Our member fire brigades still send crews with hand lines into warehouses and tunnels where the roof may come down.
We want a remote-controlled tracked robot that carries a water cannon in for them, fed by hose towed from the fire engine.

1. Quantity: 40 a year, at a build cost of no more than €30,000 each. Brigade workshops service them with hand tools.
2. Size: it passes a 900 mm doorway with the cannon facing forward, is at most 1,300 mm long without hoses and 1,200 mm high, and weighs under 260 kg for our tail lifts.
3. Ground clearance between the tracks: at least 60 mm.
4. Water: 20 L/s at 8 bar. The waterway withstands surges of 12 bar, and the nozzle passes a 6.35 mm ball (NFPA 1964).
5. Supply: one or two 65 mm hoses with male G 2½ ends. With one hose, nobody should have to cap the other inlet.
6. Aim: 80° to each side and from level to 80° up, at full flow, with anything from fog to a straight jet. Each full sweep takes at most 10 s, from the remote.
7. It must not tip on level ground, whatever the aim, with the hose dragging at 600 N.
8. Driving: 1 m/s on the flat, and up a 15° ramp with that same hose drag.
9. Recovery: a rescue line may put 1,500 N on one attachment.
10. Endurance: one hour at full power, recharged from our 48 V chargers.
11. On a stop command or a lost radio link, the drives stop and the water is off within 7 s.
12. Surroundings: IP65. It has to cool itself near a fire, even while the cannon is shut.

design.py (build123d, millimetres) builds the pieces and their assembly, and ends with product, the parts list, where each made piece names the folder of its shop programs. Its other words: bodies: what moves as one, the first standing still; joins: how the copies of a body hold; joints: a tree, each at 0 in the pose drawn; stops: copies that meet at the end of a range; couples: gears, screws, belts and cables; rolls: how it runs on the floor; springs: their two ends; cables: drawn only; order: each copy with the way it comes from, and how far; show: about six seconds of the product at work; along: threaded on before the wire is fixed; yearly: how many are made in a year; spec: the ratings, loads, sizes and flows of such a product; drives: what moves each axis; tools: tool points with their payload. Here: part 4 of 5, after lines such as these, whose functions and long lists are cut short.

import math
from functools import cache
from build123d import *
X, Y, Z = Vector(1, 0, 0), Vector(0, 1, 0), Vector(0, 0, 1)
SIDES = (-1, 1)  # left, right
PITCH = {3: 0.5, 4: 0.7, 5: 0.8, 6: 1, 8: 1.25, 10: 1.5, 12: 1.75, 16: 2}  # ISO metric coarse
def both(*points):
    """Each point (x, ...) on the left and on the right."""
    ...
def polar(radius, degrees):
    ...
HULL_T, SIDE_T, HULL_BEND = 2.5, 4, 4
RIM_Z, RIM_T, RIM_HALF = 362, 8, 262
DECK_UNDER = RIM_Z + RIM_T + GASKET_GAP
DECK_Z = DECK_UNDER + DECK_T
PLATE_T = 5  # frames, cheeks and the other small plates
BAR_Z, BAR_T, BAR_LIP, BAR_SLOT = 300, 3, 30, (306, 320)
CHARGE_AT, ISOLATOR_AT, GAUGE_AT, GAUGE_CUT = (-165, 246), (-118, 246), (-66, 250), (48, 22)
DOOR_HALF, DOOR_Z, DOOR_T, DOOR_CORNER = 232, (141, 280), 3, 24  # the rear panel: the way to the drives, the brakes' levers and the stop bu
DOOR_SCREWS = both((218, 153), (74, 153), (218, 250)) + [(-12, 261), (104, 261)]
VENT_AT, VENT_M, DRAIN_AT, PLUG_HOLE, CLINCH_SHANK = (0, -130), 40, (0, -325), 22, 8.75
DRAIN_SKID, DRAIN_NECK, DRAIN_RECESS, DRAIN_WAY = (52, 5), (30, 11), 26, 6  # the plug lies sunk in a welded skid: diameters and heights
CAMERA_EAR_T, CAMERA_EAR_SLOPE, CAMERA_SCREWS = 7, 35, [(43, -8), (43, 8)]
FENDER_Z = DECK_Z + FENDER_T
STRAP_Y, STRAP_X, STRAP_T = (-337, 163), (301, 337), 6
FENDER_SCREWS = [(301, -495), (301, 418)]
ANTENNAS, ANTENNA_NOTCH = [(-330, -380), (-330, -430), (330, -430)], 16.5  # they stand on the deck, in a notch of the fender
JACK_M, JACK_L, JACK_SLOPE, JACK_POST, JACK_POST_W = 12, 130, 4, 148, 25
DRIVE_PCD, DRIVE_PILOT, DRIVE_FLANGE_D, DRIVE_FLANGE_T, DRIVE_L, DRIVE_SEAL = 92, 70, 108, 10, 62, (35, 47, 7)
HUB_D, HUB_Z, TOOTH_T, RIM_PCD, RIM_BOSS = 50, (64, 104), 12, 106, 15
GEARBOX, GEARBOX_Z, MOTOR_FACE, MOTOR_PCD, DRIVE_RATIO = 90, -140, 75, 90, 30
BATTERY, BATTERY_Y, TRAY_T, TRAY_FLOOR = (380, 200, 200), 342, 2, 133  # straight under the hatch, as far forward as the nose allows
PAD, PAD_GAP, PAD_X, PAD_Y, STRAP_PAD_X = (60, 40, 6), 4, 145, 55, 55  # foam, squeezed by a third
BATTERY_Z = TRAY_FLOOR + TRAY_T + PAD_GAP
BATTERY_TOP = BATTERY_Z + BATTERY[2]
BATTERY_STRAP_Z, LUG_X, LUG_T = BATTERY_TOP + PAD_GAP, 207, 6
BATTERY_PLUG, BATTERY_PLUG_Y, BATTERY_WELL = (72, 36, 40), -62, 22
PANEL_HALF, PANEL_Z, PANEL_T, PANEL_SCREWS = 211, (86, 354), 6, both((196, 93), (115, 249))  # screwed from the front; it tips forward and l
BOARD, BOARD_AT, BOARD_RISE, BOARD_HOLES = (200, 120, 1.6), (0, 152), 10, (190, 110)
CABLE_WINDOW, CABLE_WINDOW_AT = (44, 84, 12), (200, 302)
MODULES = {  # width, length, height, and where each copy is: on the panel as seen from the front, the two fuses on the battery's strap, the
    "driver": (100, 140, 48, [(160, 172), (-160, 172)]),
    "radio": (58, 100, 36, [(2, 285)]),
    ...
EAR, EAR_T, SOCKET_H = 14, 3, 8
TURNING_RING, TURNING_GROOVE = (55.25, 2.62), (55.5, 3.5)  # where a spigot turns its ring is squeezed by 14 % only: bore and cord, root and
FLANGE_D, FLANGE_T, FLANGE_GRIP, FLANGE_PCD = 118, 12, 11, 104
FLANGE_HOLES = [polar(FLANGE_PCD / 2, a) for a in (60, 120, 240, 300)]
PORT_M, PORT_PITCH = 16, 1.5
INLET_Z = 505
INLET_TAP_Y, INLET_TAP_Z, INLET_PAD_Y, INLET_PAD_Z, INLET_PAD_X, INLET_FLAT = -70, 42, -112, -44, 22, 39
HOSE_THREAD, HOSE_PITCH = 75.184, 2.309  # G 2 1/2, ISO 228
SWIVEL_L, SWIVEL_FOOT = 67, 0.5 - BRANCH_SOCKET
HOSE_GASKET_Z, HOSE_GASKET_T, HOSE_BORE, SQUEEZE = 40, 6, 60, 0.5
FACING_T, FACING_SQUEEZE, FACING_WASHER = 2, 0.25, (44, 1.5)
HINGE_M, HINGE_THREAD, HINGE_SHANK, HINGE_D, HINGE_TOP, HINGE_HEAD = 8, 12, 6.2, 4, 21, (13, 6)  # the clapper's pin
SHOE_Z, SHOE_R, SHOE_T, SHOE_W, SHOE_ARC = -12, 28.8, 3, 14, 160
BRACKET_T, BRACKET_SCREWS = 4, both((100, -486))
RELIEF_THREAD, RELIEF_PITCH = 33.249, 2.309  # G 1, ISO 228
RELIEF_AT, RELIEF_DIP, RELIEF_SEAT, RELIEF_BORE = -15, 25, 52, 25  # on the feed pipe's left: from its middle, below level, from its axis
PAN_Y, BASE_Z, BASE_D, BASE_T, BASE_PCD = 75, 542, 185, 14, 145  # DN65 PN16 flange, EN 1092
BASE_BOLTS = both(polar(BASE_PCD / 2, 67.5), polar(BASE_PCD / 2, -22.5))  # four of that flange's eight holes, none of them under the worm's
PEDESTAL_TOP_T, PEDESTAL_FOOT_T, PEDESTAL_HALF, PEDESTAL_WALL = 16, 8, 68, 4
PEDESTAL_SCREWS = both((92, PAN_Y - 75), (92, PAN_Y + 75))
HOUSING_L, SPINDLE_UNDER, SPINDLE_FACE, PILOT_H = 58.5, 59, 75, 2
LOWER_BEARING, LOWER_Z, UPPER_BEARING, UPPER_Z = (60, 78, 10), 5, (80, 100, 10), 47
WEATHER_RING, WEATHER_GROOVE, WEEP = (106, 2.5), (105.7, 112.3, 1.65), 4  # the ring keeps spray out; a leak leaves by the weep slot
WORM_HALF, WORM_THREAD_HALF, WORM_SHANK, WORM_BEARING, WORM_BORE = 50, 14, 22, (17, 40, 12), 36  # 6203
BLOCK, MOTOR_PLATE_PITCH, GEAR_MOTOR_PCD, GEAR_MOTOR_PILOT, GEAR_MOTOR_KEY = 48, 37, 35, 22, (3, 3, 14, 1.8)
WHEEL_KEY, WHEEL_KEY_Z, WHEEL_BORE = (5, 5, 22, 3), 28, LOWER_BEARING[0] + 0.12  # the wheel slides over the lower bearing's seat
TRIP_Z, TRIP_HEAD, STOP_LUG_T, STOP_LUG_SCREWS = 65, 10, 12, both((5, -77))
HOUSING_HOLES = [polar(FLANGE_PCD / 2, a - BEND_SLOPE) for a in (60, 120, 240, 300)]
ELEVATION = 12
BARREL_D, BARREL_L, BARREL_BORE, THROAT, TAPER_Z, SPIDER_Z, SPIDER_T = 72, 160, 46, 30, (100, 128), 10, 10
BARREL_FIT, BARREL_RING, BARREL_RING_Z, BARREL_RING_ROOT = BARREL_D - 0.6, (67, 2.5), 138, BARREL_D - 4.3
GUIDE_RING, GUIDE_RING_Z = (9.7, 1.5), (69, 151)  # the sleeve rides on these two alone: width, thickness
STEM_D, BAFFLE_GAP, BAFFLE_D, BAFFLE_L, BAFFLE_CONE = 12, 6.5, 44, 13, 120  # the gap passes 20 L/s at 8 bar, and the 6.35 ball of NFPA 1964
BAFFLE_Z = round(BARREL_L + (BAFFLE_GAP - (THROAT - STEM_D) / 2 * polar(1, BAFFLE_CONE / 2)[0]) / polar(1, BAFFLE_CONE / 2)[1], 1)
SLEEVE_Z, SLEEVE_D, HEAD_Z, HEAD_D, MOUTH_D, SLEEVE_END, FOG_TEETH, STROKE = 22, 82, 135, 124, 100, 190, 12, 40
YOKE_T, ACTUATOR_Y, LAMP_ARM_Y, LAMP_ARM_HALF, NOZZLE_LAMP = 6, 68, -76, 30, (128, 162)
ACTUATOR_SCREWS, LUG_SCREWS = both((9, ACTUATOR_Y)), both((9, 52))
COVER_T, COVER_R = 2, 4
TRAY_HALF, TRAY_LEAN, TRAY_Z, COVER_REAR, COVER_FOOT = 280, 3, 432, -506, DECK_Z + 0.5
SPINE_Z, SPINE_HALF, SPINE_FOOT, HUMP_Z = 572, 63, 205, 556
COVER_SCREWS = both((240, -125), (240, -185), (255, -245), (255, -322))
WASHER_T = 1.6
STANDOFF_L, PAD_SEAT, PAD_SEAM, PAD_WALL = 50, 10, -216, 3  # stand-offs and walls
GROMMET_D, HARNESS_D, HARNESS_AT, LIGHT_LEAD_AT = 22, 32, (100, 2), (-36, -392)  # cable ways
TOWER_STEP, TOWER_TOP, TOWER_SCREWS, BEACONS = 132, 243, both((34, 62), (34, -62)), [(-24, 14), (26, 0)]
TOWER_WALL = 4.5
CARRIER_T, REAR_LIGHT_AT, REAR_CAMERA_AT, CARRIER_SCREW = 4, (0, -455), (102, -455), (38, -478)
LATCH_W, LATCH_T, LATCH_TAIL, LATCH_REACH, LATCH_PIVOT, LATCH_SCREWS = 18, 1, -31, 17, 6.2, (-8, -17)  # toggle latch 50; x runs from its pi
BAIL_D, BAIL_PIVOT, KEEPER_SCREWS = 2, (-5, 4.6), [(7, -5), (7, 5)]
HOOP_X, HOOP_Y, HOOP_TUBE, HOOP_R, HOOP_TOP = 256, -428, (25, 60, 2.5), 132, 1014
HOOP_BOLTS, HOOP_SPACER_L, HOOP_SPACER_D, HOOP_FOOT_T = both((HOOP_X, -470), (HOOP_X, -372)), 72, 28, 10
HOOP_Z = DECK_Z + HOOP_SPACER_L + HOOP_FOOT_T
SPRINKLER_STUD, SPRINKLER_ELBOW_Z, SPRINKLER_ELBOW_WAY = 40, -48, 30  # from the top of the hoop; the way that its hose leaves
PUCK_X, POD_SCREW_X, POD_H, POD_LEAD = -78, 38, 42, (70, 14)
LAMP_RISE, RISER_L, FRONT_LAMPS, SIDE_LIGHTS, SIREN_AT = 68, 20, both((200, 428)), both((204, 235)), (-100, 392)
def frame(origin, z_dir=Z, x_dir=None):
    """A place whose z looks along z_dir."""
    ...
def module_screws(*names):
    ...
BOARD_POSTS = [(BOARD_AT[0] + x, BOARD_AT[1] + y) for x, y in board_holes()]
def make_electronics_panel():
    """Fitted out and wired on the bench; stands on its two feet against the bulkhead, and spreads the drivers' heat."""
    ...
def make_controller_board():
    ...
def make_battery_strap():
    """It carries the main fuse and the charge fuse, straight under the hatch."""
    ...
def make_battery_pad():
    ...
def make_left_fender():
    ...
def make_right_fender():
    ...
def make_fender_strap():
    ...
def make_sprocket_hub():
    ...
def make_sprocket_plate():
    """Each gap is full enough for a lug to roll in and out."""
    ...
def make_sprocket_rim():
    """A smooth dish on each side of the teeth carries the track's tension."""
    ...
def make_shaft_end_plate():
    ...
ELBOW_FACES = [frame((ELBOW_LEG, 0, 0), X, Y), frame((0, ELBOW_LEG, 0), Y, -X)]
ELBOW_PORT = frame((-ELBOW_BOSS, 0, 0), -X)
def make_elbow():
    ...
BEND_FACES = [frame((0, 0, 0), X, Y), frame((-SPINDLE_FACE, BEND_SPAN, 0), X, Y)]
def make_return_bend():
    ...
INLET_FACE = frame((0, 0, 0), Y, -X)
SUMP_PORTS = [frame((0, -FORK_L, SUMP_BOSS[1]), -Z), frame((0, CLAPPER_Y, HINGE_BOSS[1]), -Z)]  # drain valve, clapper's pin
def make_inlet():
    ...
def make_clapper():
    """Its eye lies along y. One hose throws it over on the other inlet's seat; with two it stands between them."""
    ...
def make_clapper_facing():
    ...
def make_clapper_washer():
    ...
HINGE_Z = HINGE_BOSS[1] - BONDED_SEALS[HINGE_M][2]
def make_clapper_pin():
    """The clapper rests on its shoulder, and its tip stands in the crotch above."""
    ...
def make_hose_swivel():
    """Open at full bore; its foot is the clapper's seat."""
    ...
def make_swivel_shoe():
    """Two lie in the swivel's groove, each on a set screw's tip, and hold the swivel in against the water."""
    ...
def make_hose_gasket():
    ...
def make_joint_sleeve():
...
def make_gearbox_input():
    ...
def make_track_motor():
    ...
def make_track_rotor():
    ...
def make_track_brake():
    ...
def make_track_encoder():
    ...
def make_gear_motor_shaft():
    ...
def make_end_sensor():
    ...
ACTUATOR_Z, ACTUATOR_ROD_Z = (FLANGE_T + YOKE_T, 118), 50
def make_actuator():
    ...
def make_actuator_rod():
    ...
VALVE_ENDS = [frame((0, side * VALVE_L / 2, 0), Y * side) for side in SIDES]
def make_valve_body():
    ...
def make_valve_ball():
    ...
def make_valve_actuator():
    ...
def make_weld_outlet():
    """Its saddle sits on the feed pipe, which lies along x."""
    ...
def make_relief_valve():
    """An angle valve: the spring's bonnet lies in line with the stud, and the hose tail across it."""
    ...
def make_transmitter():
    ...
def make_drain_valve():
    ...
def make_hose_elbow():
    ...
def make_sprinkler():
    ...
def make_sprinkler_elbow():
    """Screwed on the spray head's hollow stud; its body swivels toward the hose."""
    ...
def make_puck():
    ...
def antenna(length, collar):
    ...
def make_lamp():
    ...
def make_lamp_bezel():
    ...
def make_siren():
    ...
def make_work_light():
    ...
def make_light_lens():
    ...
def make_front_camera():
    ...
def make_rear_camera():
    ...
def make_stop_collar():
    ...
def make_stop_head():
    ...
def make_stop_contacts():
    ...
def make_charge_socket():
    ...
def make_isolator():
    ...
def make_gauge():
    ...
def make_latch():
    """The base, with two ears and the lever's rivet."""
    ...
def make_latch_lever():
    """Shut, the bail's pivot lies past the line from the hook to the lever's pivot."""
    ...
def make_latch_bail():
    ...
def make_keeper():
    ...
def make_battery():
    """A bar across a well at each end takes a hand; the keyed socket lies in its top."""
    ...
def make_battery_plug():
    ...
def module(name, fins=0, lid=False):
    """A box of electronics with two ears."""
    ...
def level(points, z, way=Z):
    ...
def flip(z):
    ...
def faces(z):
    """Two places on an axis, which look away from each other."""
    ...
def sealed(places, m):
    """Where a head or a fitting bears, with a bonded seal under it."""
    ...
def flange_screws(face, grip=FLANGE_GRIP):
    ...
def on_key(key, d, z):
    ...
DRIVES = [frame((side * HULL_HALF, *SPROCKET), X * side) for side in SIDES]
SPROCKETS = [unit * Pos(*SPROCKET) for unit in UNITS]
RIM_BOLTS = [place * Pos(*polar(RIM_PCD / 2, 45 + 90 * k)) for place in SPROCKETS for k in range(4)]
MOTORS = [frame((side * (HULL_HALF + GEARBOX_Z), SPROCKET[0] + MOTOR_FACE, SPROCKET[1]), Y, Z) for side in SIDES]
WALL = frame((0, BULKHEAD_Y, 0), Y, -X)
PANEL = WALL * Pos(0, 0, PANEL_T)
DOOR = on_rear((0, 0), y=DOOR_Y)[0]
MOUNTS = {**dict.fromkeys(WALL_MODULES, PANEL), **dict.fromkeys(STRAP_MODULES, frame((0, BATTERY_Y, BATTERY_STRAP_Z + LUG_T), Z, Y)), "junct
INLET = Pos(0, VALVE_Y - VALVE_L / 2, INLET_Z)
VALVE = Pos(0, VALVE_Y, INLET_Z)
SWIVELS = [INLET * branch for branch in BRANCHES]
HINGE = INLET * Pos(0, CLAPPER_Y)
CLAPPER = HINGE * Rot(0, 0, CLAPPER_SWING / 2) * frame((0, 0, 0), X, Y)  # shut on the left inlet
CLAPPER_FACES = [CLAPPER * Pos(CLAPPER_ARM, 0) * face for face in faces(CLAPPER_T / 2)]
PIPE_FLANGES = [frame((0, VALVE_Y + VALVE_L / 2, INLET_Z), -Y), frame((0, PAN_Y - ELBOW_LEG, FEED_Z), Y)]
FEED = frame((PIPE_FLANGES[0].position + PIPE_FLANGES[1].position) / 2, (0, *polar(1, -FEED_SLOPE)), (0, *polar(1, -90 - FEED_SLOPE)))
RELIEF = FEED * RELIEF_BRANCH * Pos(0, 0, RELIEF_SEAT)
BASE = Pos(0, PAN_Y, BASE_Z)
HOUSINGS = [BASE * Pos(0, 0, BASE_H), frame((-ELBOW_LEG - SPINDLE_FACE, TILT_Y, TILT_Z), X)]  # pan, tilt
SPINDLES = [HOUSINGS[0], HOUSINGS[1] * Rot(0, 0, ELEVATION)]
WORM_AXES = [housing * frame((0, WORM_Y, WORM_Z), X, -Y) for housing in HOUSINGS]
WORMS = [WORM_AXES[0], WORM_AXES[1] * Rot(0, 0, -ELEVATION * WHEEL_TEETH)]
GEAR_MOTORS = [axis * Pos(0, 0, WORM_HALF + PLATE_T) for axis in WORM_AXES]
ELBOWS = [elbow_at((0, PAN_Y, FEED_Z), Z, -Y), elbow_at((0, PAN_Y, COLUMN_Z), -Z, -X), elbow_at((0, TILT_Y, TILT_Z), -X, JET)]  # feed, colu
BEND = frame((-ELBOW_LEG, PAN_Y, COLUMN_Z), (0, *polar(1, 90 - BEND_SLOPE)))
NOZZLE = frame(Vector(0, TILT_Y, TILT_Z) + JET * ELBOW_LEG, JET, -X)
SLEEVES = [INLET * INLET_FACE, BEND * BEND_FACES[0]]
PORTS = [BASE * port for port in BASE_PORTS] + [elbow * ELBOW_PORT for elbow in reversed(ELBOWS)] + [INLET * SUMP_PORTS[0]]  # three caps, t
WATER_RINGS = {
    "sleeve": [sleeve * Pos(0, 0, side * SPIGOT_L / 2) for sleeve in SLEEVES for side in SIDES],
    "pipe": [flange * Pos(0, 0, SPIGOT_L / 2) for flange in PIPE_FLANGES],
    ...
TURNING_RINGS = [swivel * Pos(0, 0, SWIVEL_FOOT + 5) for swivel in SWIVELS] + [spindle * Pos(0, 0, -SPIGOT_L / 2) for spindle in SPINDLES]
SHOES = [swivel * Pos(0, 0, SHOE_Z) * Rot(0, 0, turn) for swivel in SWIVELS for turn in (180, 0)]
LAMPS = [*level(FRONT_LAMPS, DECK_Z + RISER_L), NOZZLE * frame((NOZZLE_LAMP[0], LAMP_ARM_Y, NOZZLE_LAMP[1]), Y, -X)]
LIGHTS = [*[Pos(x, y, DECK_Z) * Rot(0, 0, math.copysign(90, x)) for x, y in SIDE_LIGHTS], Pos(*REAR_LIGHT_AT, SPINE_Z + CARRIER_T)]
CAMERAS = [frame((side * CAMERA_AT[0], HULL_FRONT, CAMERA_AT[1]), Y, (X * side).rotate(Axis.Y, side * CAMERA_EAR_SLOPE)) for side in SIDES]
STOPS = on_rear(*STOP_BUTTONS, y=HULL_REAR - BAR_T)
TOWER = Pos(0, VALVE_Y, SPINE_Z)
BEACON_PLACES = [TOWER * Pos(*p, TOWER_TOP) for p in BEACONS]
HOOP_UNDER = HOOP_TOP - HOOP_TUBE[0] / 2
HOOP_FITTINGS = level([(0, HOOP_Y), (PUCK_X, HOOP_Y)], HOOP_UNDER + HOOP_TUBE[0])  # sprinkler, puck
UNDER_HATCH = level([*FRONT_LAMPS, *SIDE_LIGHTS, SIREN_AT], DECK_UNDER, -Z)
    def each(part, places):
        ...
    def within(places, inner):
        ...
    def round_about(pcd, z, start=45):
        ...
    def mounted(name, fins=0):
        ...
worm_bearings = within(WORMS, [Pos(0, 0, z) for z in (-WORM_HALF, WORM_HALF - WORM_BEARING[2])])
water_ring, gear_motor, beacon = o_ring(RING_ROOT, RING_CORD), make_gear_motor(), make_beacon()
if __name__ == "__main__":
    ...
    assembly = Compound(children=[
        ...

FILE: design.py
        *each(make_sprocket_hub(), DRIVES),  # Sprocket hub
        *each(make_sprocket_plate(), SPROCKETS),  # Sprocket plate
        *each(make_sprocket_rim(), within(SPROCKETS, faces(TOOTH_T / 2))),  # Sprocket rim
        *each(hex_bolt(8, 60), within(RIM_BOLTS, [Pos(0, 0, TOOTH_T / 2 + RIM_BOSS)])),  # Rim bolt
        *each(lock_nut(8), within(RIM_BOLTS, [flip(-TOOTH_T / 2 - RIM_BOSS)])),  # Rim nut
        *each(make_shaft_end_plate(), within(DRIVES, [Pos(0, 0, HUB_Z[1])])),  # Shaft end plate
        *each(hex_bolt(10, 25), within(DRIVES, [Pos(0, 0, HUB_Z[1] + PLATE_T)])),  # Shaft end bolt
        *each(make_gearbox(), DRIVES),  # Gearbox
        *each(make_gearbox_output(), DRIVES),  # Gearbox output
        *each(make_gearbox_input(), MOTORS),  # Gearbox input
        *each(make_track_motor(), MOTORS),  # Track motor
        *each(make_track_rotor(), MOTORS),  # Track motor rotor
        *each(make_track_brake(), MOTORS),  # Track brake
        *each(make_track_encoder(), MOTORS),  # Track encoder
        *each(cap_screw(5, 20), within(MOTORS, round_about(MOTOR_PCD, 10))),  # Motor screw

        Pos(0, BATTERY_Y, BATTERY_Z) * make_battery(),  # Battery-1
        Pos(0, BATTERY_Y + BATTERY_PLUG_Y, BATTERY_TOP - BATTERY_WELL) * make_battery_plug(),  # Battery plug-1
        *each(make_battery_pad(), level(both((PAD_X, BATTERY_Y - PAD_Y), (PAD_X, BATTERY_Y + PAD_Y)), BATTERY_Z - PAD_GAP / 2)
              + level(both((STRAP_PAD_X, BATTERY_Y)), BATTERY_STRAP_Z - PAD_GAP / 2)),  # Battery pad
        Pos(0, BATTERY_Y, BATTERY_STRAP_Z) * make_battery_strap(),  # Battery strap-1
        *each(cap_screw(6, 12), level(both((LUG_X, BATTERY_Y)), BATTERY_STRAP_Z + LUG_T)),  # Lug screw
        *each(make_edge_trim(), within([WALL], level(both(CABLE_WINDOW_AT), 0))),  # Edge trim
        PANEL * make_electronics_panel(),  # Electronics panel-1
        *each(cap_screw(6, 16), within([PANEL], level(PANEL_SCREWS, 0))),  # Electronics panel screw
        *mounted("driver", 8),  # Track driver
        *mounted("converter", 6),  # Converter
        *mounted("relay"),  # Safety relay
        *mounted("radio"),  # Radio receiver
        *mounted("video"),  # Video transmitter
        *mounted("fuse"),  # Main fuse
        *mounted("charge fuse"),  # Charge fuse
        *mounted("contactor"),  # Contactor
        Pos(*MODULES["junction"][3][0], DECK_Z) * module("junction", lid=True),  # Fuse box-1
        Pos(*MODULES["junction"][3][1], DECK_Z) * module("junction"),  # Junction box-1
        *each(cap_screw(4, 8), [MOUNTS[name] * Pos(*p, EAR_T) for name in MODULES for p in module_screws(name)]),  # Module screw
        *each(standoff(3, BOARD_RISE, 5.5), within([PANEL], level(BOARD_POSTS, 0))),  # Board standoff
        PANEL * Pos(*BOARD_AT, BOARD_RISE) * make_controller_board(),  # Controller board-1
        *each(cap_screw(3, 6), within([PANEL], level(BOARD_POSTS, BOARD_RISE + BOARD[2]))),  # Board screw
        *each(make_stop_collar(), STOPS),  # Stop button collar
        *each(make_stop_head(), STOPS),  # Stop button head
        *each(make_stop_contacts(), STOPS),  # Stop button contacts
        DOOR * Pos(CHARGE_AT) * make_charge_socket(),  # Charge socket-1
        DOOR * Pos(CHARGE_AT) * flip(-DOOR_T) * nut(28, 5),  # Socket nut-1
        DOOR * Pos(ISOLATOR_AT) * make_isolator(),  # Isolator-1
        DOOR * Pos(GAUGE_AT) * make_gauge(),  # Battery gauge-1
        *each(nut(22, 5), [*within(STOPS, [flip(-BAR_T)]), DOOR * Pos(ISOLATOR_AT) * flip(-DOOR_T), *within(BEACON_PLACES, [flip(-TOWER_WALL)])]),  # Panel nut

        INLET * make_inlet(),  # Inlet-1
        *each(make_hose_swivel(), SWIVELS),  # Hose swivel
        *each(make_swivel_shoe(), SHOES),  # Swivel shoe
        *each(set_screw(8, 12), within(SHOES, [frame((SHOE_R + 0.2 + 12, 0, 0), X)])),  # Swivel set screw
        CLAPPER * make_clapper(),  # Clapper-1
        *each(make_clapper_facing(), CLAPPER_FACES),  # Clapper facing
        *each(make_clapper_washer(), within(CLAPPER_FACES, [Pos(0, 0, FACING_T - FACING_SQUEEZE)])),  # Clapper washer
        CLAPPER_FACES[1] * Pos(0, 0, FACING_T - FACING_SQUEEZE + FACING_WASHER[1]) * button_screw(5, 25),  # Clapper screw-1
        CLAPPER_FACES[0] * Pos(0, 0, FACING_T - FACING_SQUEEZE + FACING_WASHER[1]) * lock_nut(5),  # Clapper nut-1
        INLET * SUMP_PORTS[1] * bonded_seal(HINGE_M),  # Clapper pin seal-1
        HINGE * Pos(0, 0, HINGE_Z) * make_clapper_pin(),  # Clapper pin-1
        *each(make_hose_gasket(), within(SWIVELS, [Pos(0, 0, HOSE_GASKET_Z - SQUEEZE)])),  # Hose gasket
        INLET * Pos(0, INLET_TAP_Y, INLET_TAP_Z) * make_hose_elbow(),  # Hose elbow-1
        Pos() * make_inlet_bracket(),  # Inlet bracket-1
        *each(cap_screw(8, 16), level(both((INLET_PAD_X, BRACKET_Y)), INLET_Z + INLET_PAD_Z - BRACKET_T, -Z)),  # Inlet screw
        *each(cap_screw(6, 20), level(BRACKET_SCREWS, DECK_Z + BRACKET_T)),  # Bracket screw
        VALVE * make_valve_body(),  # Valve body-1
        VALVE * make_valve_ball(),  # Valve ball-1
        VALVE * make_valve_actuator(),  # Valve actuator-1
        *each(make_joint_sleeve(), SLEEVES),  # Joint sleeve
        *each(make_pipe_flange(), PIPE_FLANGES),  # Pipe flange
        FEED * make_feed_pipe(),  # Feed pipe-1
        FEED * RELIEF_BRANCH * make_weld_outlet(),  # Weld outlet-1
        RELIEF * make_relief_valve(),  # Relief valve-1
        *each(make_elbow(), ELBOWS),  # Elbow
        *each(cap_screw(6, 20), flange_screws(INLET * INLET_FACE) + flange_screws(PIPE_FLANGES[0], FLANGE_T) + [screw for face in within(ELBOWS, ELBOW_FACES)[:5] + [BEND * BEND_FACES[1]] for screw in flange_screws(face)]),  # Flange screw
        *each(water_ring, [place for places in WATER_RINGS.values() for place in places]),  # Waterway O-ring
        *each(o_ring(*TURNING_RING), TURNING_RINGS),  # Swivel O-ring
        Pos(0, PAN_Y, DECK_Z) * make_pedestal_foot(),  # Pedestal foot-1
        Pos(0, PAN_Y, DECK_Z + PEDESTAL_FOOT_T) * make_pedestal_channel(),  # Pedestal channel-1
        BASE * make_pedestal_top(),  # Pedestal top-1
        *each(cap_screw(8, 25), level(PEDESTAL_SCREWS, DECK_Z + PEDESTAL_FOOT_T)),  # Pedestal screw

        BASE * make_monitor_base(),  # Monitor base-1
        *each(cap_screw(16, 30), within([BASE], level(BASE_BOLTS, BASE_T))),  # Base bolt
        *each(cap_screw(6, 45), [BASE * Pos(*p) * flip(BASE_SCREW_Z) for p in HOUSING_HOLES]),  # Base screw
        *each(bonded_seal(PORT_M), PORTS),  # Port seal
        *each(make_port_cap(), sealed(PORTS, PORT_M)[:3]),  # Port cap
        sealed(PORTS, PORT_M)[3] * make_transmitter(),  # Pressure transmitter-1
        *each(make_drain_valve(), sealed(PORTS, PORT_M)[4:]),  # Drain valve
        *each(make_seal_liner(), HOUSINGS),  # Seal liner
        *each(make_swivel_housing(), HOUSINGS),  # Swivel housing
        *each(o_ring(*WEATHER_RING), within(HOUSINGS, [Pos(0, 0, (HOUSING_L - WEATHER_GROOVE[2] + SPINDLE_UNDER) / 2)])),  # Weather O-ring
        *each(make_spindle(), SPINDLES),  # Spindle
        *each(make_worm_wheel(), SPINDLES),  # Worm wheel
        *each(parallel_key(WHEEL_KEY), within(SPINDLES, [on_key(WHEEL_KEY, LOWER_BEARING[0], WHEEL_KEY_Z)])),  # Wheel key
        *each(inner_ring(*LOWER_BEARING), within(HOUSINGS, [Pos(0, 0, LOWER_Z)])),  # Lower bearing inner ring
        *each(outer_ring(*LOWER_BEARING), within(HOUSINGS, [Pos(0, 0, LOWER_Z)])),  # Lower bearing outer ring
        *each(inner_ring(*UPPER_BEARING), within(HOUSINGS, [Pos(0, 0, UPPER_Z)])),  # Upper bearing inner ring
        *each(outer_ring(*UPPER_BEARING), within(HOUSINGS, [Pos(0, 0, UPPER_Z)])),  # Upper bearing outer ring
        *each(circlip(57, 67, 2), within(SPINDLES, [Pos(0, 0, LOWER_Z - 2)])),  # Spindle circlip
        *each(make_worm(), WORMS),  # Worm
        *each(inner_ring(*WORM_BEARING), worm_bearings),  # Worm bearing inner ring
        *each(outer_ring(*WORM_BEARING), worm_bearings),  # Worm bearing outer ring
        *each(make_motor_plate(), within(WORM_AXES, [Pos(0, 0, WORM_HALF)])),  # Motor plate
        *each(make_end_plate(), within(WORM_AXES, [flip(-WORM_HALF)])),  # End plate
        *each(hole_plug(PLATE_T), within(WORM_AXES, [flip(-WORM_HALF - PLATE_T)])),  # Override plug
        *each(cap_screw(4, 12), within(within(WORM_AXES, faces(WORM_HALF + PLATE_T)), [Pos(*p) for p in PLATE_HOLES])),  # Plate screw
        *each(countersunk_screw(4, 10), within(within(WORM_AXES, [flip(WORM_HALF)]), round_about(GEAR_MOTOR_PCD, 0, 0))),  # Gear motor screw
        GEAR_MOTORS[0] * gear_motor,  # Pan motor-1
        GEAR_MOTORS[0] * make_gear_motor_shaft(),  # Pan motor shaft-1
        GEAR_MOTORS[1] * gear_motor,  # Tilt motor-1
        WORMS[1] * Pos(0, 0, WORM_HALF + PLATE_T) * make_gear_motor_shaft(),  # Tilt motor shaft-1
        *each(make_grease_nipple(), within(HOUSINGS, [NIPPLE])),  # Grease nipple
        *each(make_end_sensor(), within(HOUSINGS, SENSORS)),  # End sensor
        *each(cap_screw(3, 16), within(within(HOUSINGS, SENSORS), [Pos(0, 0, 12)])),  # Sensor screw
        *each(make_stop_lug(), within(HOUSINGS, [Pos(0, 0, BLOCK_Z[1])])),  # Stop lug
        *each(cap_screw(5, 20), within(HOUSINGS, level(STOP_LUG_SCREWS, BLOCK_Z[1] + STOP_LUG_T))),  # Stop lug screw

        *each(cap_screw(6, 8), within(SPINDLES[:1], TRIPS[:2]) + within(SPINDLES[1:], TRIPS[1:])),  # Trip bolt
        BEND * make_return_bend(),  # Return bend-1

        NOZZLE * make_nozzle_body(),  # Nozzle body-1
        *each(cap_screw(6, 30), flange_screws(ELBOWS[2] * ELBOW_FACES[1])),  # Nozzle screw
        NOZZLE * make_nozzle_yoke(),  # Nozzle yoke-1
        NOZZLE * Pos(0, 0, SPIDER_Z) * make_spider(),  # Spider-1
        NOZZLE * Pos(0, 0, SPIDER_Z - 2) * circlip(43.8, 53, 2),  # Spider circlip-1
        NOZZLE * make_baffle_stem(),  # Baffle stem-1
        NOZZLE * flip(SPIDER_Z) * cap_screw(8, 25),  # Stem screw-1
        NOZZLE * Pos(0, 0, BAFFLE_Z) * make_baffle(),  # Baffle-1
        NOZZLE * Pos(0, 0, BAFFLE_Z + BAFFLE_L) * button_screw(8, 25),  # Baffle screw-1
        NOZZLE * Pos(0, 0, BARREL_RING_Z) * o_ring(*BARREL_RING),  # Barrel O-ring-1
        *each(make_guide_ring(), within([NOZZLE], [Pos(0, 0, z) for z in GUIDE_RING_Z])),  # Guide ring
        NOZZLE * make_pattern_sleeve(),  # Pattern sleeve-1
        NOZZLE * Pos(0, 0, HEAD_Z) * make_sleeve_lug(),  # Sleeve lug-1
        NOZZLE * Pos(0, ACTUATOR_Y) * make_actuator(),  # Pattern actuator-1
        NOZZLE * Pos(0, ACTUATOR_Y) * make_actuator_rod(),  # Pattern actuator rod-1
        NOZZLE * Pos(0, ACTUATOR_Y, HEAD_Z) * cap_screw(5, 12),  # Rod screw-1
        *each(cap_screw(4, 12), within([NOZZLE], level(LUG_SCREWS, HEAD_Z - YOKE_T, -Z) + level(ACTUATOR_SCREWS, FLANGE_T, -Z))),  # Actuator screw

        *each(make_lamp(), LAMPS),  # Lamp
        *each(make_lamp_bezel(), LAMPS),  # Lamp bezel
        *each(make_lamp_riser(), level(FRONT_LAMPS, DECK_Z)),  # Lamp riser
        *each(bonded_seal(8), UNDER_HATCH),  # Lamp screw seal
        *each(cap_screw(8, 40), sealed(UNDER_HATCH, 8)[:2]),  # Riser screw
        *each(make_work_light(), LIGHTS),  # Work light
        *each(make_light_lens(), LIGHTS),  # Work light lens
        Pos(*SIREN_AT, DECK_Z) * make_siren(),  # Siren-1
        LIGHTS[2] * flip(-CARRIER_T - COVER_T) * ring(8.4, 16, 0, WASHER_T),  # Lamp washer-1
        *each(cap_screw(8, 20), [*sealed(UNDER_HATCH, 8)[2:], LIGHTS[2] * flip(-CARRIER_T - COVER_T - WASHER_T), LAMPS[2] * flip(-YOKE_T)]),  # Lamp screw
        *each(make_front_camera(), CAMERAS),  # Front camera
        *each(cap_screw(6, 16), within(CAMERAS, level(CAMERA_SCREWS, -CAMERA_EAR_T, -Z))),  # Camera screw
        Pos(*REAR_CAMERA_AT, SPINE_Z + CARRIER_T) * make_rear_camera(),  # Rear camera-1
        frame((*REAR_CAMERA_AT, SPINE_Z), -Z) * cap_screw(8, 16),  # Rear camera screw-1
        Pos(0, 0, SPINE_Z) * make_rear_carrier(),  # Rear carrier-1
        frame((*CARRIER_SCREW, SPINE_Z - COVER_T - WASHER_T), -Z) * button_screw(6, 16),  # Carrier screw-1
        Pos(*CARRIER_SCREW, SPINE_Z + CARRIER_T) * lock_nut(6),  # Carrier nut-1

        Pos() * make_cover(),  # Cover-1
        frame((0, COVER_REAR, 0), -Y) * make_cover_end(),  # Cover end-1
        *each(make_cover_corner(), [frame(facet.offset(COVER_T / 2).origin, facet.z_dir * side, facet.x_dir) for facet, side in zip(CORNER_PLANES, SIDES)]),  # Cover corner
        frame((0, SPINE_FRONT + COVER_T, 0), -Y) * make_cover_cap(),  # Cover cap-1
        Pos() * make_hump(),  # Hump-1
        Pos() * make_hump_front(),  # Hump front-1
        *each(make_hump_back(), [HUMP_BACK_PLANE.location * Rot(0, turn, 0) for turn in (180, 0)]),  # Hump back
        GROMMETS[0] * grommet(HARNESS_D, 26),  # Harness grommet-1
        *each(grommet(GROMMET_D, 17), GROMMETS[1:]),  # Grommet
        Pos() * make_left_front_pad(),  # Left front pad-1
        Pos() * make_right_front_pad(),  # Right front pad-1
        Pos() * make_left_rear_pad(),  # Left rear pad-1
        Pos() * make_right_rear_pad(),  # Right rear pad-1
        *each(standoff(6, STANDOFF_L, 10), level(COVER_SCREWS, DECK_Z)),  # Cover standoff
        *each(ring(6.4, 12, 0, WASHER_T), level(COVER_SCREWS, TRAY_TOP + PAD_SEAT) + level([CARRIER_SCREW], SPINE_Z - COVER_T, -Z)),  # Cover washer
        *each(cap_screw(6, 25), level(COVER_SCREWS, TRAY_TOP + PAD_SEAT + WASHER_T)),  # Cover screw
        Pos() * make_left_lid(),  # Left lid-1
        Pos() * make_right_lid(),  # Right lid-1
        *each(make_latch(), LATCHES),  # Latch
        *each(make_latch_lever(), LATCHES),  # Latch lever
        *each(make_latch_bail(), LATCHES),  # Latch bail
        *each(make_keeper(), KEEPERS),  # Latch keeper
        *each(tapping_screw(2.9, 6.5), within(LATCHES, [Pos(x, 0, LATCH_T) for x in LATCH_SCREWS]) + within(KEEPERS, level(KEEPER_SCREWS, LATCH_T))),  # Latch screw
        TOWER * make_tower(),  # Tower-1
        *each(button_screw(5, 10), within([TOWER], level(TOWER_SCREWS, -COVER_T, -Z))),  # Tower screw
        BEACON_PLACES[0] * beacon,  # Status lamp-1
        BEACON_PLACES[1] * beacon,  # Beacon-1
        Pos() * make_left_fender(),  # Left fender-1
        Pos() * make_right_fender(),  # Right fender-1
        *each(button_screw(6, 8), level(both(*FENDER_SCREWS), FENDER_Z)),  # Fender screw
        *each(make_fender_strap(), [frame((0, y, FENDER_Z), Z, X * side) for y in STRAP_Y for side in SIDES]),  # Fender strap
        *each(button_screw(6, 16), level(both(*[(x, y) for x in STRAP_X for y in STRAP_Y]), FENDER_Z + STRAP_T)),  # Strap screw
        *each(antenna(540, 108), level(ANTENNAS[:2], DECK_Z)),  # Video antenna
        Pos(*ANTENNAS[2], DECK_Z) * antenna(585, 168),  # Command antenna-1
        *each(nut(12, 10.8), level(ANTENNAS, DECK_UNDER, -Z)),  # Antenna nut
        Pos(0, HOOP_Y, 0) * make_hoop(),  # Hoop-1
        *each(make_hoop_foot(), level(both((HOOP_X, 0)), HOOP_Z - HOOP_FOOT_T)),  # Hoop foot
        *each(make_hoop_spacer(), level(HOOP_BOLTS, DECK_Z)),  # Hoop spacer
        *each(cap_screw(10, 110), level(HOOP_BOLTS, HOOP_Z)),  # Hoop bolt
        *each(lock_nut(10), level(HOOP_BOLTS, RIM_Z, -Z)),  # Hoop bolt nut
        HOOP_FITTINGS[0] * make_sprinkler(),  # Sprinkler-1
        HOOP_FITTINGS[0] * Rot(0, 0, SPRINKLER_ELBOW_WAY) * make_sprinkler_elbow(),  # Sprinkler elbow-1
        HOOP_FITTINGS[1] * make_puck(),  # Satellite antenna-1
        *each(nut(12, 6), within(HOOP_FITTINGS, [flip(-HOOP_TUBE[0])])),  # Hoop nut
        Pos(0, HOOP_Y, HOOP_UNDER) * make_hoop_pod(),  # Hoop pod-1
        *each(tapping_screw(4.2, 13), level(both((POD_SCREW_X, HOOP_Y)), HOOP_UNDER - 6, -Z)),  # Pod screw
    ])


# ---------------------------------------------------------------- the product

RED, BLACK, GREY = "#d8141e paint", "#26282b paint", "#4a4f55 paint"
STEEL, SHEET_ALU, ALU, STAINLESS = "mild steel S235", "aluminium 5052-H32", "aluminium 6061-T6", "stainless steel 304"
DARK_ALU, ZINC = "#1e1f22 anodised", "zinc steel"


def made(material, finish, *names, **more):
    return {name: {"folder": name.lower().replace(" ", "_"), "material": material, "finish": finish, **more} for name in names}


def standard(size, *names, finish="stainless steel"):
    return {name: {"bought": size, "finish": finish} for name in names}


def unit(sold_as, **parts):
    """The parts of one bought unit: material, finish, grams and threads of each."""
    return {name.replace("_", " "): {"bought": sold_as, "material": p[0], "finish": p[1], "grams": p[2], **({"threads": p[3]} if len(p) > 3 else {})} for name, p in parts.items()}


def thread(male, d, place, length, pitch=None):
    """A thread from a place, along its -z."""
    return {"male": male, "d": d, "pitch": pitch or PITCH[d], "from": list(place.position), "to": list((place * Pos(0, 0, -length)).position)}


FOOT_THREAD = [thread(False, 8, flip(0), 18)]
PORT_THREAD = [thread(True, PORT_M, Pos(), 11, PORT_PITCH)]
MOTOR_THREADS = [thread(False, 4, Pos(*polar(GEAR_MOTOR_PCD / 2, 90 * k)) * flip(0), 8) for k in range(4)]
PLASTIC, DIE_CAST = "PA6-GF30", "aluminium A380"

PIECES = {
    **made(STEEL, BLACK, "Hull rim", "Bulkhead", "Hull boss", "Drain boss", "Hull lug", "Battery tray", "Tray bearer", "Rear bar", "Shackle lug", "Track frame", "Arm cheek", "Arm tube", "Spring seat",
           "Spring abutment", "Spring spigot", "Inlet bracket", "Pedestal channel", "Pedestal top"),
    **made("structural steel S355", BLACK, "Hull floor", "Hull side", "Crossmember", "Front guard", "Sprocket hub", "Sprocket plate", "Pedestal foot"),
    **made(STEEL, ZINC, "Tension post", "Fork bar", "Fork leg", "Shaft end plate"),
    **made(STAINLESS, "stainless steel", "Pipe flange", "Feed pipe", "Swivel shoe", "Seal liner", "Stop lug", "Spider", "Sleeve lug", "Clapper", "Clapper washer"),
    **made("stainless steel 303", "stainless steel", "Pivot pin", "Stop pin", "Wheel axle", "Idler axle", "Baffle stem", "Clapper pin"),
    **made(STAINLESS, RED, "Nozzle yoke"),
    **made("stainless steel 420", "stainless steel", "Drive shaft", "Worm"),
    **made("spring steel", BLACK, "Spring", "Front spring"),
    **made(SHEET_ALU, BLACK, "Deck", "Hatch", "Rear panel", "Fender strap", "Rear carrier"),
    **made(SHEET_ALU, RED, "Side plate", "Left fender", "Right fender", "Motor plate", "End plate"),
    **made(SHEET_ALU, "aluminium", "Battery strap", "Electronics panel"),
    **made(ALU, DARK_ALU, "Frame post", "Road wheel", "Idler", "Drive housing", "Sprocket rim", "Hose swivel", "Joint sleeve", "Nozzle body", "Baffle", "Pattern sleeve",
           "Hoop spacer", "Lamp riser"),
    **made(ALU, "#c01420 anodised", "Monitor base", "Swivel housing", "Spindle"),
    **made("aluminium 6063-T6", "#b4b8bd paint", "Hoop"),
    **made(ALU, "#b4b8bd paint", "Hoop foot"),
    **made("aluminium A356", RED, "Inlet", "Elbow", "Return bend", "Tower"),
    **made("phosphor bronze", "bronze", "Worm wheel"),
    **made("brass C360", "brass", "Port cap"),
    **made("acetal (POM)", "black plastic", "Return roller"),
    **made("rubber EPDM", "black rubber", "Hose gasket", "Clapper facing"),
    **made("foam", "black rubber", "Deck gasket", "Rear panel gasket", "Battery pad"),  # closed-cell EPDM
    **made(SHEET_ALU, RED, "Cover", "Cover end", "Cover corner", "Cover cap", "Hump", "Hump front", "Hump back"),
    **made(SHEET_ALU, GREY, "Left lid", "Right lid"),
    **made("PA12", GREY, "Left front pad", "Right front pad", "Left rear pad", "Right rear pad"),
    **made("PA12", "#c4c8cc paint", "Hoop pod"),
    **made("FR4", "green plastic", "Controller board"),

    **standard("ISO7380 M6x16", "Deck screw", "Hatch screw", "Rear panel screw", "Strap screw", "Carrier screw"),
    **standard("ISO7380 M5x20", "Side plate screw", finish=RED),
    **standard("ISO7380 M6x8", "Fender screw"),
    **standard("ISO7380 M8x20", "Axle screw"),
    **standard("ISO7380 M5x10", "Tower screw"),
    **standard("ISO7380 M5x25", "Clapper screw"),
    **standard("ISO4017 M10x20", "Post bolt"),
    **standard("ISO4017 M10x25", "Shaft end bolt"),
    **standard("ISO4017 M10x50", "Hull bolt"),
    **standard("ISO4017 M8x20", "Pivot bolt"),
    **standard("ISO4017 M8x60", "Rim bolt"),
    **standard(f"ISO4017 M{JACK_M}x{JACK_L}", "Jack screw"),
    **standard("ISO4762 M16x30", "Base bolt"),
    **standard("ISO4762 M10x20", "Idler screw"),
    **standard("ISO4762 M3x6", "Board screw"),
    **standard("ISO4762 M3x16", "Sensor screw"),
    **standard("ISO4762 M4x8", "Module screw"),
    **standard("ISO4762 M4x12", "Plate screw", "Actuator screw"),
    **standard("ISO4762 M6x8", "Trip bolt", finish=ZINC),
    **standard("ISO4762 M5x12", "Rod screw"),
    **standard("ISO4762 M5x20", "Motor screw", "Stop lug screw"),
    **standard("ISO4762 M6x12", "Lug screw"),
    **standard("ISO4762 M6x16", "Electronics panel screw", "Camera screw"),
    **standard("ISO4762 M6x20", "Flange screw", "Bracket screw"),
    **standard("ISO4762 M6x25", "Cover screw"),
    **standard("ISO4762 M6x30", "Nozzle screw"),
    **standard("ISO4762 M6x45", "Base screw"),
    **standard("ISO4762 M8x16", "Inlet screw", "Rear camera screw"),
    **standard("ISO4762 M8x20", "Lamp screw"),
    **standard("ISO4762 M8x25", "Pedestal screw", "Stem screw"),
    **standard("ISO4762 M8x30", "Drive housing screw"),
    **standard("ISO7380 M8x25", "Baffle screw"),
    **standard("ISO4762 M8x40", "Riser screw"),
    **standard("ISO4762 M10x110", "Hoop bolt"),
    **standard("ISO10642 M4x10", "Gear motor screw"),
    **standard("ISO4026 M8x12", "Swivel set screw"),
    **standard("TAPPING 2.9x6.5", "Latch screw"),
    **standard("TAPPING 4.2x13", "Pod screw"),
    **standard("ISO7089 M6", "Cover washer"),
    **standard("ISO7089 M8", "Lamp washer"),
    **standard("ISO7089 M10", "Gasket washer"),
    **standard("ISO7040 M5", "Clapper nut"),
    **standard("ISO7040 M6", "Carrier nut"),
    **standard("ISO7040 M8", "Rim nut"),
    **standard("ISO7040 M10", "Hoop bolt nut"),
    **standard("CLINCH M6", "Clinch nut", finish=ZINC),
    **standard("DIN6799 12", "Stop pin clip"),
    **standard("ISO4032 M12", "Antenna nut", "Jack nut"),
    **standard("ISO4035 M12", "Hoop nut"),
    **standard("BEARING 6004", "Wheel bearing inner ring", "Wheel bearing outer ring", finish="steel"),
    **standard("BEARING 6203", "Worm bearing inner ring", "Worm bearing outer ring", finish="steel"),
    **standard("ORING 9x1.5", "Screw O-ring", finish="black rubber"),
    **standard("ORING 56x2.5", "Waterway O-ring", finish="black rubber"),
    **standard("ORING 55.25x2.62", "Swivel O-ring", finish="black rubber"),
    **standard("ORING 67x2.5", "Barrel O-ring", finish="black rubber"),
    **standard("ORING 106x2.5", "Weather O-ring", finish="black rubber"),
    **standard("ORING 72x2", "Housing O-ring", finish="black rubber"),

    **unit("ball bearing 6007-2RS, 35 x 62 x 14", Drive_bearing_inner_ring=("bearing steel", "steel", 55), Drive_bearing_outer_ring=("bearing steel", "steel", 100)),
    **unit("thin section bearing 60 x 78 x 10, stainless, sealed, 9.7 kN", Lower_bearing_inner_ring=("stainless steel 440C", "steel", 43),
           Lower_bearing_outer_ring=("stainless steel 440C", "steel", 60)),
    **unit("thin section bearing 80 x 100 x 10, stainless, sealed, 12.7 kN", Upper_bearing_inner_ring=("stainless steel 440C", "steel", 60),
           Upper_bearing_outer_ring=("stainless steel 440C", "steel", 90)),
    **unit("piston guide ring 72 x 69 x 9.7, PTFE with bronze, split", Guide_ring=("PTFE", "brown plastic", 9)),
    **unit("bore circlip DIN 472 42 x 1.75, groove 44.5 x 1.85", Wheel_circlip=("spring steel", "blackened steel", 5)),
    **unit("bore circlip DIN 472 62 x 2, groove 65 x 2.15", Drive_circlip=("spring steel", "blackened steel", 12)),
    **unit("bore circlip DIN 472 50 x 2, groove 53 x 2.15, stainless", Spider_circlip=("stainless spring steel 301", "stainless steel", 8)),
    **unit("shaft circlip DIN 471 60 x 2, groove 57 x 2.15, stainless", Spindle_circlip=("stainless spring steel 301", "stainless steel", 13)),
    **unit("parallel key DIN6885 A 8 x 7 x 32, steel C45", Drive_key=("steel C45", "steel", 13)),
    **unit("parallel key DIN6885 A 5 x 5 x 22, steel C45", Wheel_key=("steel C45", "steel", 4)),
    **unit("double-lip shaft seal 35 x 47 x 7, nitrile, stainless spring", Shaft_seal=("rubber", "black rubber", 16)),
    **unit("flanged plain bush 16 x 18 x 17, flange 24, plastic", Arm_bush=("filled pa6 with solid lubricant", "dark grey plastic", 2)),
    **unit("aluminium round spacer M5 x 10, plain, outside 10", Side_plate_spacer=("aluminium", "aluminium", 1.5)),
    **unit("stainless spacer ring 6.4 x 12 x 2", Gasket_ring=("stainless steel", "stainless steel", 1.3)),
    **unit("stainless spacer ring 6.4 x 12 x 2", Rear_panel_ring=("stainless steel", "stainless steel", 1.3)),
    **unit("bonded seal M6, 6.7 x 11 x 1, nitrile, 400 bar", Hatch_screw_seal=("stainless steel", "stainless steel", 0.4)),
    **unit("bonded seal M6, 6.7 x 11 x 1, nitrile, 400 bar", Rear_panel_seal=("stainless steel", "stainless steel", 0.4)),
    **unit("bonded seal M8, 8.7 x 14 x 1, nitrile, 400 bar", Drive_screw_seal=("stainless steel", "stainless steel", 0.6)),
    **unit("bonded seal M8, 8.7 x 14 x 1, nitrile, 400 bar", Lamp_screw_seal=("stainless steel", "stainless steel", 0.6)),
    **unit("bonded seal M8, 8.7 x 14 x 1, nitrile, 400 bar", Clapper_pin_seal=("stainless steel", "stainless steel", 0.6)),
    **unit("bonded seal M10, 10.7 x 16 x 1.5, nitrile, 400 bar", Hull_bolt_seal=("stainless steel", "stainless steel", 1)),
    **unit("bonded seal M16, 16.7 x 24 x 1.5, nitrile, 400 bar", Port_seal=("stainless steel", "stainless steel", 2)),
    **unit("bonded seal M16, 16.7 x 24 x 1.5, nitrile, 400 bar", Drain_plug_seal=("stainless steel", "stainless steel", 2)),
    **unit("stainless cone grease nipple M6", Grease_nipple=("stainless steel", "stainless steel", 3, [thread(True, 6, Pos(), 5.5)])),
    **unit("EPDM grommet 22 x 17 for a 2 mm panel", Grommet=("rubber EPDM", "black rubber", 2)),
    **unit("EPDM grommet 32 x 26 for a 2 mm panel", Harness_grommet=("rubber EPDM", "black rubber", 3)),
    **unit("EPDM edge trim for a 4 mm panel, 235 long", Edge_trim=("rubber EPDM", "black rubber", 8)),
    **unit("push-in hole plug 22 mm, EPDM", Override_plug=("rubber EPDM", "black rubber", 2)),
    **unit("screw plug DIN 908 M16 x 1.5, hexagon socket, stainless", Drain_plug=("stainless steel", "stainless steel", 22, [thread(True, PORT_M, Pos(), 12, PORT_PITCH)])),
    **unit("battery housing vent M40 x 1.5 with breathing membrane, bursts at 0.1 bar, IP67", Hull_vent=(PLASTIC, "black plastic", 40, [thread(True, VENT_M, Pos(), 15, 1.5)])),
    **unit("panel nut M40 x 1.5", Vent_nut=(PLASTIC, "black plastic", 6, [thread(False, VENT_M, flip(0), 7, 1.5)])),
    **unit("hexagon standoff M3 x 10, male-female, brass", Board_standoff=("brass", "brass", 2, [thread(True, 3, Pos(), 6), thread(False, 3, Pos(0, 0, BOARD_RISE), 7.5)])),
    **unit("hexagon standoff M6 x 50, male-female, stainless", Cover_standoff=("stainless steel", "stainless steel", 30,
            [thread(True, 6, Pos(), 6), thread(False, 6, Pos(0, 0, STANDOFF_L), 15)])),
    **unit("panel nut M22 x 1.5", Panel_nut=(PLASTIC, "black plastic", 3, [thread(False, 22, flip(0), 5, 1.5)])),
    **unit("panel nut M28 x 1.5", Socket_nut=(PLASTIC, "black plastic", 4, [thread(False, 28, flip(0), 5, 1.5)])),
    **unit("bow shackle 8 mm with screw pin, stainless, 750 kg", Shackle=("stainless steel", "stainless steel", 75, [thread(False, 10, frame((-14, 0, 0), -X), 9)]),
           Shackle_pin=("stainless steel", "stainless steel", 25, [thread(True, 10, Pos(0, 0, -5), 9)])),
    **unit("toggle latch 50 x 18, wire bail, stainless, 300 N", Latch=("stainless steel", "stainless steel", 3.6), Latch_lever=("stainless steel", "stainless steel", 4.9),
           Latch_bail=("stainless steel", "stainless steel", 1.8)),
    **unit("catch plate for toggle latch 50, 18 wide, stainless, 400 N", Latch_keeper=("stainless steel", "stainless steel", 2)),
    **unit("endless rubber track belt 140 x 60 x 37, aramid cords, flame-retardant", Track=("rubber", "#1c1c1e rubber", 6800)),

    **unit("right-angle planetary gearbox 90 frame, 30:1, hollow shaft 28, 220 N m",
           Gearbox=(DIE_CAST, "aluminium", 4300, [thread(False, 8, Pos(*polar(DRIVE_PCD / 2, 45 + 90 * k), -SIDE_T), 17)
                   for k in range(4)] + [thread(False, 5, frame((MOTOR_FACE, 0, GEARBOX_Z), X) * Pos(*polar(MOTOR_PCD / 2, 45 + 90 * k)), 13) for k in range(4)]),
           Gearbox_output=("steel", "steel", 1100), Gearbox_input=("steel", "steel", 500)),
    **unit("brushless servo motor 80 frame, 48 V 1000 W, 3000 rpm, 3.2 N m, with Hall sensors, encoder and 24 V spring brake 4 N m with latching hand release",
           Track_motor=("aluminium", "black paint", 2400), Track_motor_rotor=("steel", "steel", 1100), Track_brake=("steel", "zinc steel", 700),
           Track_encoder=(PLASTIC, "black plastic", 150)),
    **unit("planetary gear motor 42 mm, 24 V, 138 rpm, 2.8 N m, keyed shaft, encoder, IP66", Pan_motor=("steel", "black paint", 690, MOTOR_THREADS), Pan_motor_shaft=("steel C45", "steel", 12)),
    **unit("planetary gear motor 42 mm, 24 V, 66 rpm, 4.5 N m, keyed shaft, encoder, IP66", Tilt_motor=("steel", "#8c1016 paint", 700, MOTOR_THREADS),
           Tilt_motor_shaft=("steel C45", "steel", 12)),
    **unit("electric linear actuator 24 V 20 W, 400 N, 5 mm/s, stroke 40, with end switches, IP66",
           Pattern_actuator=("aluminium", "black paint", 230, [thread(False, 4, frame((x, 0, ACTUATOR_Z[0]), -Z), 10) for x, _ in ACTUATOR_SCREWS]),
           Pattern_actuator_rod=("stainless steel", "stainless steel", 45, [thread(False, 5, Pos(0, 0, HEAD_Z - YOKE_T), 12)])),
    # Its faces are ordered to suit the waterway's four-screw joints
    **unit("motorised ball valve DN50 PN16, full bore, with fail-safe quarter-turn actuator 24 V 40 W, 50 N m, 5 s, standing supply, open and close inputs, end switches: "
           "it stays put between commands, and its capacitor shuts it when the supply drops",
           Valve_body=("aluminium", "aluminium", 1700, [thread(False, 6, end * Pos(*p), FLANGE_T) for end in VALVE_ENDS for p in FLANGE_HOLES]),
           Valve_ball=("stainless steel", "stainless steel", 700), Valve_actuator=(DIE_CAST, "grey paint", 1700)),
    **unit("weld-on threaded outlet G 1 for 60.3 pipe, stainless, PN40",
           Weld_outlet=(STAINLESS, "stainless steel", 130, [thread(False, RELIEF_THREAD, Pos(0, 0, RELIEF_SEAT), 18, RELIEF_PITCH)])),
    **unit("angle relief valve G 1 PN16 with its seal, a 25 mm hose tail and clip, brass, any position, opens at 8 bar, 7 L/s at 8.8 bar",
           Relief_valve=("brass", "brass", 750, [thread(True, RELIEF_THREAD, Pos(), 14, RELIEF_PITCH)])),
    **unit("pressure transmitter 0 to 16 bar, 24 V, M16 x 1.5", Pressure_transmitter=("stainless steel", RED, 110, PORT_THREAD)),
    **unit("automatic drain valve M16 x 1.5, brass, open under 0.5 bar", Drain_valve=("brass", "brass", 90, PORT_THREAD)),
    **unit("push-in elbow M10 for 8 mm hose, brass", Hose_elbow=("brass", "brass", 30, [thread(True, 10, Pos(), 9)])),
    **unit("bulkhead spray head M12, 10 L/min, stainless", Sprinkler=("stainless steel", "stainless steel", 70, [thread(True, 12, Pos(), SPRINKLER_STUD)])),
    **unit("push-in elbow, female M12, for 8 mm hose, swivelling, brass, 16 bar", Sprinkler_elbow=("brass", "brass", 28, [thread(False, 12, Pos(0, 0, 8 - SPRINKLER_STUD), 9)])),
    **unit("inductive proximity sensor 12 x 12, 24 V, 4 mm, IP67", End_sensor=(PLASTIC, "black plastic", 12)),

    **unit("lithium battery 48 V 60 Ah with two handles, keyed socket, internal fuse, protection board and thermistor", Battery=("steel and cells", "blue plastic", 26000)),
    **unit("keyed battery plug 48 V 125 A, finger-safe, latching, with charge and data contacts", Battery_plug=(PLASTIC, "orange plastic", 160)),
    **unit("servo driver 48 V, 30 A, 60 A peak, CAN, with brake output and two-channel safe torque off", Track_driver=("aluminium", DARK_ALU, 800)),
    **unit("DC-DC converter 48 V to 24 V, 480 W, fused", Converter=("aluminium", "aluminium", 550)),
    **unit("safety relay 24 V, two channels, four contacts, monitored reset", Safety_relay=(PLASTIC, "yellow plastic", 280)),
    **unit("safety radio receiver 24 V 3 W with satellite receiver, 500 m: two stop contacts, open on the remote's stop button or 0.5 s without link, and a start contact",
           Radio_receiver=("aluminium", "grey paint", 240)),
    **unit("video transmitter 24 V 8 W, three cameras, two aerials", Video_transmitter=("aluminium", "grey paint", 110)),
    **unit("fuse 100 A 58 V in its flat covered holder", Main_fuse=(PLASTIC, "black plastic", 90)),
    **unit("charge fuse 20 A 58 V with blocking diode, in its flat covered holder", Charge_fuse=(PLASTIC, "black plastic", 60)),
    **unit("contactor 48 V 150 A, coil 24 V, with precharge resistor, fused 48 V outlet and minus stud", Contactor=(PLASTIC, "white plastic", 430)),
    **unit("junction box IP67 with sealed deck socket and cable glands", Junction_box=(PLASTIC, "grey plastic", 260)),
    **unit("fuse and junction box IP67, seven fast blade fuses 32 V under a clip lid, with sealed deck socket and cable glands", Fuse_box=(PLASTIC, "grey plastic", 300)),
    **unit("emergency stop button 22 mm, 30 mm head, twist release, 2 NC, with yellow guard",
           Stop_button_collar=("PA6", "#e8c21c plastic", 20, [thread(True, 22, Pos(), 13, 1.5)]), Stop_button_head=("PA6", "red plastic", 9),
           Stop_button_contacts=("PA6", "grey plastic", 28)),
    **unit("charge socket 48 V 20 A with flap, IP67", Charge_socket=(PLASTIC, "#d5d9de plastic", 60, [thread(True, 28, Pos(), 14, 1.5)])),
    **unit("battery isolator 48 V 100 A, 22 mm panel hole, IP67", Isolator=(PLASTIC, "black plastic", 110, [thread(True, 22, Pos(), 14, 1.5)])),
    **unit("battery gauge 48 V, snap-in 48 x 22, IP67", Battery_gauge=("PC", "#7fa39c plastic", 25)),
    **unit("LED spot lamp 24 V 50 W, 100 mm, IP67", Lamp=(DIE_CAST, "#1b1c1e paint", 480, FOOT_THREAD), Lamp_bezel=("glass", "#a85a1e paint", 120)),
    **unit("LED work light 24 V 18 W, IP67", Work_light=(DIE_CAST, "#1b1c1e paint", 340, FOOT_THREAD), Work_light_lens=("PC", "#d9dde2 plastic", 16)),
    **unit("siren 24 V 20 W, 100 mm, IP66", Siren=("ASA", "black plastic", 380, FOOT_THREAD)),
    **unit("camera 24 V 3 W, 120 degrees, round, IP68", Front_camera=(DIE_CAST, "#1b1c1e paint", 170)),
    **unit("camera 24 V 3 W, 120 degrees, box, IP68", Rear_camera=(DIE_CAST, "#1b1c1e paint", 210, FOOT_THREAD)),
    **unit("LED signal lamp 24 V 2 W, white, M22, IP67", Status_lamp=("PC", "#dff3ea plastic", 30, [thread(True, 22, Pos(), 14, 1.5)])),
    **unit("LED flashing beacon 24 V 3 W, red, M22, IP67", Beacon=("PC", "red plastic", 30, [thread(True, 22, Pos(), 14, 1.5)])),
    **unit("glass-fibre antenna 540 mm on a spring foot, M12", Video_antenna=("glass fibre", "black plastic", 260, [thread(True, 12, Pos(), 20)])),
    **unit("glass-fibre antenna 585 mm on a spring foot, M12", Command_antenna=("glass fibre", "black plastic", 280, [thread(True, 12, Pos(), 20)])),
    **unit("satellite puck antenna 46 mm, M12", Satellite_antenna=("ASA", "black plastic", 50, [thread(True, 12, Pos(), HOOP_TUBE[0] + 8)])),
}
PIECES["Port cap"]["threads"] = [thread(True, PORT_M, Pos(0, 0, -3), 8, PORT_PITCH)]
PIECES["Monitor base"]["threads"] = [thread(False, PORT_M, port, 13, PORT_PITCH) for port in BASE_PORTS]
PIECES["Hose swivel"]["threads"] = [thread(False, HOSE_THREAD, Pos(0, 0, SWIVEL_L), 20, HOSE_PITCH)]
PIECES["Elbow"]["threads"] = [thread(False, PORT_M, ELBOW_PORT, 16, PORT_PITCH)]
PIECES["Inlet"]["threads"] = [thread(False, PORT_M, SUMP_PORTS[0], 14, PORT_PITCH), thread(False, HINGE_M, SUMP_PORTS[1], HINGE_THREAD + 2)]
PIECES["Clapper pin"]["threads"] = [thread(True, HINGE_M, Pos(0, 0, HINGE_THREAD), HINGE_THREAD - 2.5)]
PIECES["Drain boss"]["threads"] = [thread(False, PORT_M, flip(0), DRAIN_NECK[1], PORT_PITCH)]
for name in ("Wheel circlip", "Drive circlip", "Spider circlip", "Spindle circlip", "Guide ring"):
    PIECES[name]["flexible"] = True


def nth(k, *names):
    """The copies that belong to the k-th of several like assemblies, counted from 0. A name is "Piece", or ("Piece", copies in each)."""
    return [f"{name}-{k * count + n + 1}" for name, count in ((entry, 1) if isinstance(entry, str) else entry for entry in names) for n in range(count)]


def one(*names):
    return nth(0, *names)


def numbered(name, *numbers):
    return [f"{name}-{n}" for n in numbers]


def along(place, axis=Z):
    """An axis of a place, in the product's frame."""
    return (place * Pos(axis)).position - place.position


def xyz(vector):
    return [round(v, 4) for v in Vector(vector)]


HANDS = ("left", "right")
STATIONS = [f"{hand} {place}" for hand in HANDS for place in ("rear", "middle", "front")]
WHEEL_NAMES = [f"{station} wheel" for station in STATIONS] + [f"{hand} idler" for hand in HANDS]
WHEEL_COPIES = one(("Road wheel", 6), ("Idler", 2))
AXLE_COPIES = one(("Wheel axle", 6), ("Idler axle", 2))
FLANGE_SCREWS = {name: nth(k, ("Flange screw", 4)) for k, name in enumerate(("inlet", "valve", "pedestal", "spool", "pan", "column", "tilt", "bend"))}
RINGS = {"valve sleeve": [1, 2], "bend sleeve": [3, 4], "spool": [5, 6], "base": [7], "pan": [8], "tilt": [9], "nozzle": [10]}
RINGS = {name: numbered("Waterway O-ring", *numbers) for name, numbers in RINGS.items()}
RINGS = {**RINGS, "inlet": one(("Swivel O-ring", 2)), "pan": ["Swivel O-ring-3", *RINGS["pan"]], "tilt": ["Swivel O-ring-4", *RINGS["tilt"]]}
TURNING = ("Spindle", "Worm wheel", "Wheel key", "Lower bearing inner ring", "Upper bearing inner ring", "Spindle circlip", ("Trip bolt", 2))
STANDING = ("Swivel housing", "Lower bearing outer ring", "Upper bearing outer ring", ("Worm bearing outer ring", 2), "Motor plate", "End plate", "Override plug",
            ("Plate screw", 8), ("Gear motor screw", 4),
            "Grease nipple", ("End sensor", 2), ("Sensor screw", 2), "Stop lug", ("Stop lug screw", 2), "Seal liner", "Weather O-ring")
SWIVEL_NAMES = ("Pan", "Tilt")
PANEL_MODULES = one(("Track driver", 2), "Radio receiver", "Video transmitter", "Converter", "Contactor", "Safety relay")
MODULE_SCREWS = one(("Module screw", len(module_screws(*MODULES))))
WALL_SCREWS, FUSE_SCREWS, JUNCTION_SCREWS = MODULE_SCREWS[:-8], MODULE_SCREWS[-8:-4], MODULE_SCREWS[-4:]
CLINCH_NUTS = one(("Clinch nut", len(DOOR_SCREWS + PANEL_SCREWS)))
DOOR_NUTS, BULKHEAD_NUTS = CLINCH_NUTS[:len(DOOR_SCREWS)], CLINCH_NUTS[len(DOOR_SCREWS):]
SPRING_COPIES = [copy for k in (0, 1) for copy in nth(k, "Spring", "Front spring")]

BODIES = {
    "frame": ["Hull floor-1"],
    **{f"{hand} sprocket": nth(k, "Drive shaft", ("Drive bearing inner ring", 2), ("Drive key", 2), "Sprocket hub", "Sprocket plate", ("Sprocket rim", 2), ("Rim bolt", 4),
                               ("Rim nut", 4), "Shaft end plate", "Shaft end bolt", "Gearbox output")
       for k, hand in enumerate(HANDS)},
    **{f"{hand} rotor": nth(k, "Track motor rotor", "Gearbox input") for k, hand in enumerate(HANDS)},
    **{f"{station} arm": nth(k, ("Arm cheek", 2), "Arm tube", ("Arm bush", 2), "Spring seat", "Spring spigot", "Wheel axle", ("Axle screw", 2), ("Wheel bearing inner ring", 2))
       for k, station in enumerate(STATIONS)},
    **{name: [WHEEL_COPIES[k], *nth(k, ("Wheel bearing outer ring", 2), ("Wheel circlip", 2))] for k, name in enumerate(WHEEL_NAMES)},
    **{f"{hand} roller": nth(k, "Return roller") for k, hand in enumerate(HANDS)},
    **{f"{hand} coupling": [*nth(k, "Hose swivel", "Hose gasket"), RINGS["inlet"][k]] for k, hand in enumerate(HANDS)},
    "clapper": one("Clapper", ("Clapper facing", 2), ("Clapper washer", 2), "Clapper screw", "Clapper nut"),
    **{f"{hand} shackle": nth(k, "Shackle", "Shackle pin") for k, hand in enumerate(HANDS)},
    "ball": ["Valve ball-1"],
    "turret": [*nth(0, *TURNING), *nth(1, *STANDING, "Elbow", "Joint sleeve"), *one("Return bend", "Tilt motor", "Pressure transmitter"), "Port seal-4", *RINGS["pan"],
               *RINGS["bend sleeve"],
               *FLANGE_SCREWS["pan"], *FLANGE_SCREWS["column"], *FLANGE_SCREWS["bend"]],
    **{f"{name.lower()} worm": [*nth(k, "Worm", ("Worm bearing inner ring", 2)), f"{name} motor shaft-1"] for k, name in enumerate(SWIVEL_NAMES)},
    "nozzle": [*nth(1, *TURNING, ("Actuator screw", 2)), *nth(2, "Elbow", "Port seal", "Port cap", "Lamp", "Lamp bezel"), "Lamp screw-5", *RINGS["tilt"], *RINGS["nozzle"],
               *FLANGE_SCREWS["tilt"],
               *one("Nozzle body", ("Nozzle screw", 4), "Nozzle yoke", "Spider", "Spider circlip", "Baffle stem", "Stem screw", "Baffle", "Baffle screw", "Barrel O-ring",
                    ("Guide ring", 2), "Pattern actuator")],
    "sleeve": one("Pattern sleeve", "Sleeve lug", "Pattern actuator rod", "Rod screw", ("Actuator screw", 2)),
}


def joint(name, on, moves, place, axis=None, type="hinge", **more):
    return {"name": name, "type": type, "on": on, "moves": moves, "at": xyz(place.position), "axis": xyz(axis or along(place)), **more}


PAN_RANGE, TILT_RANGE = [-90, 90], [-ELEVATION, 90 - ELEVATION]
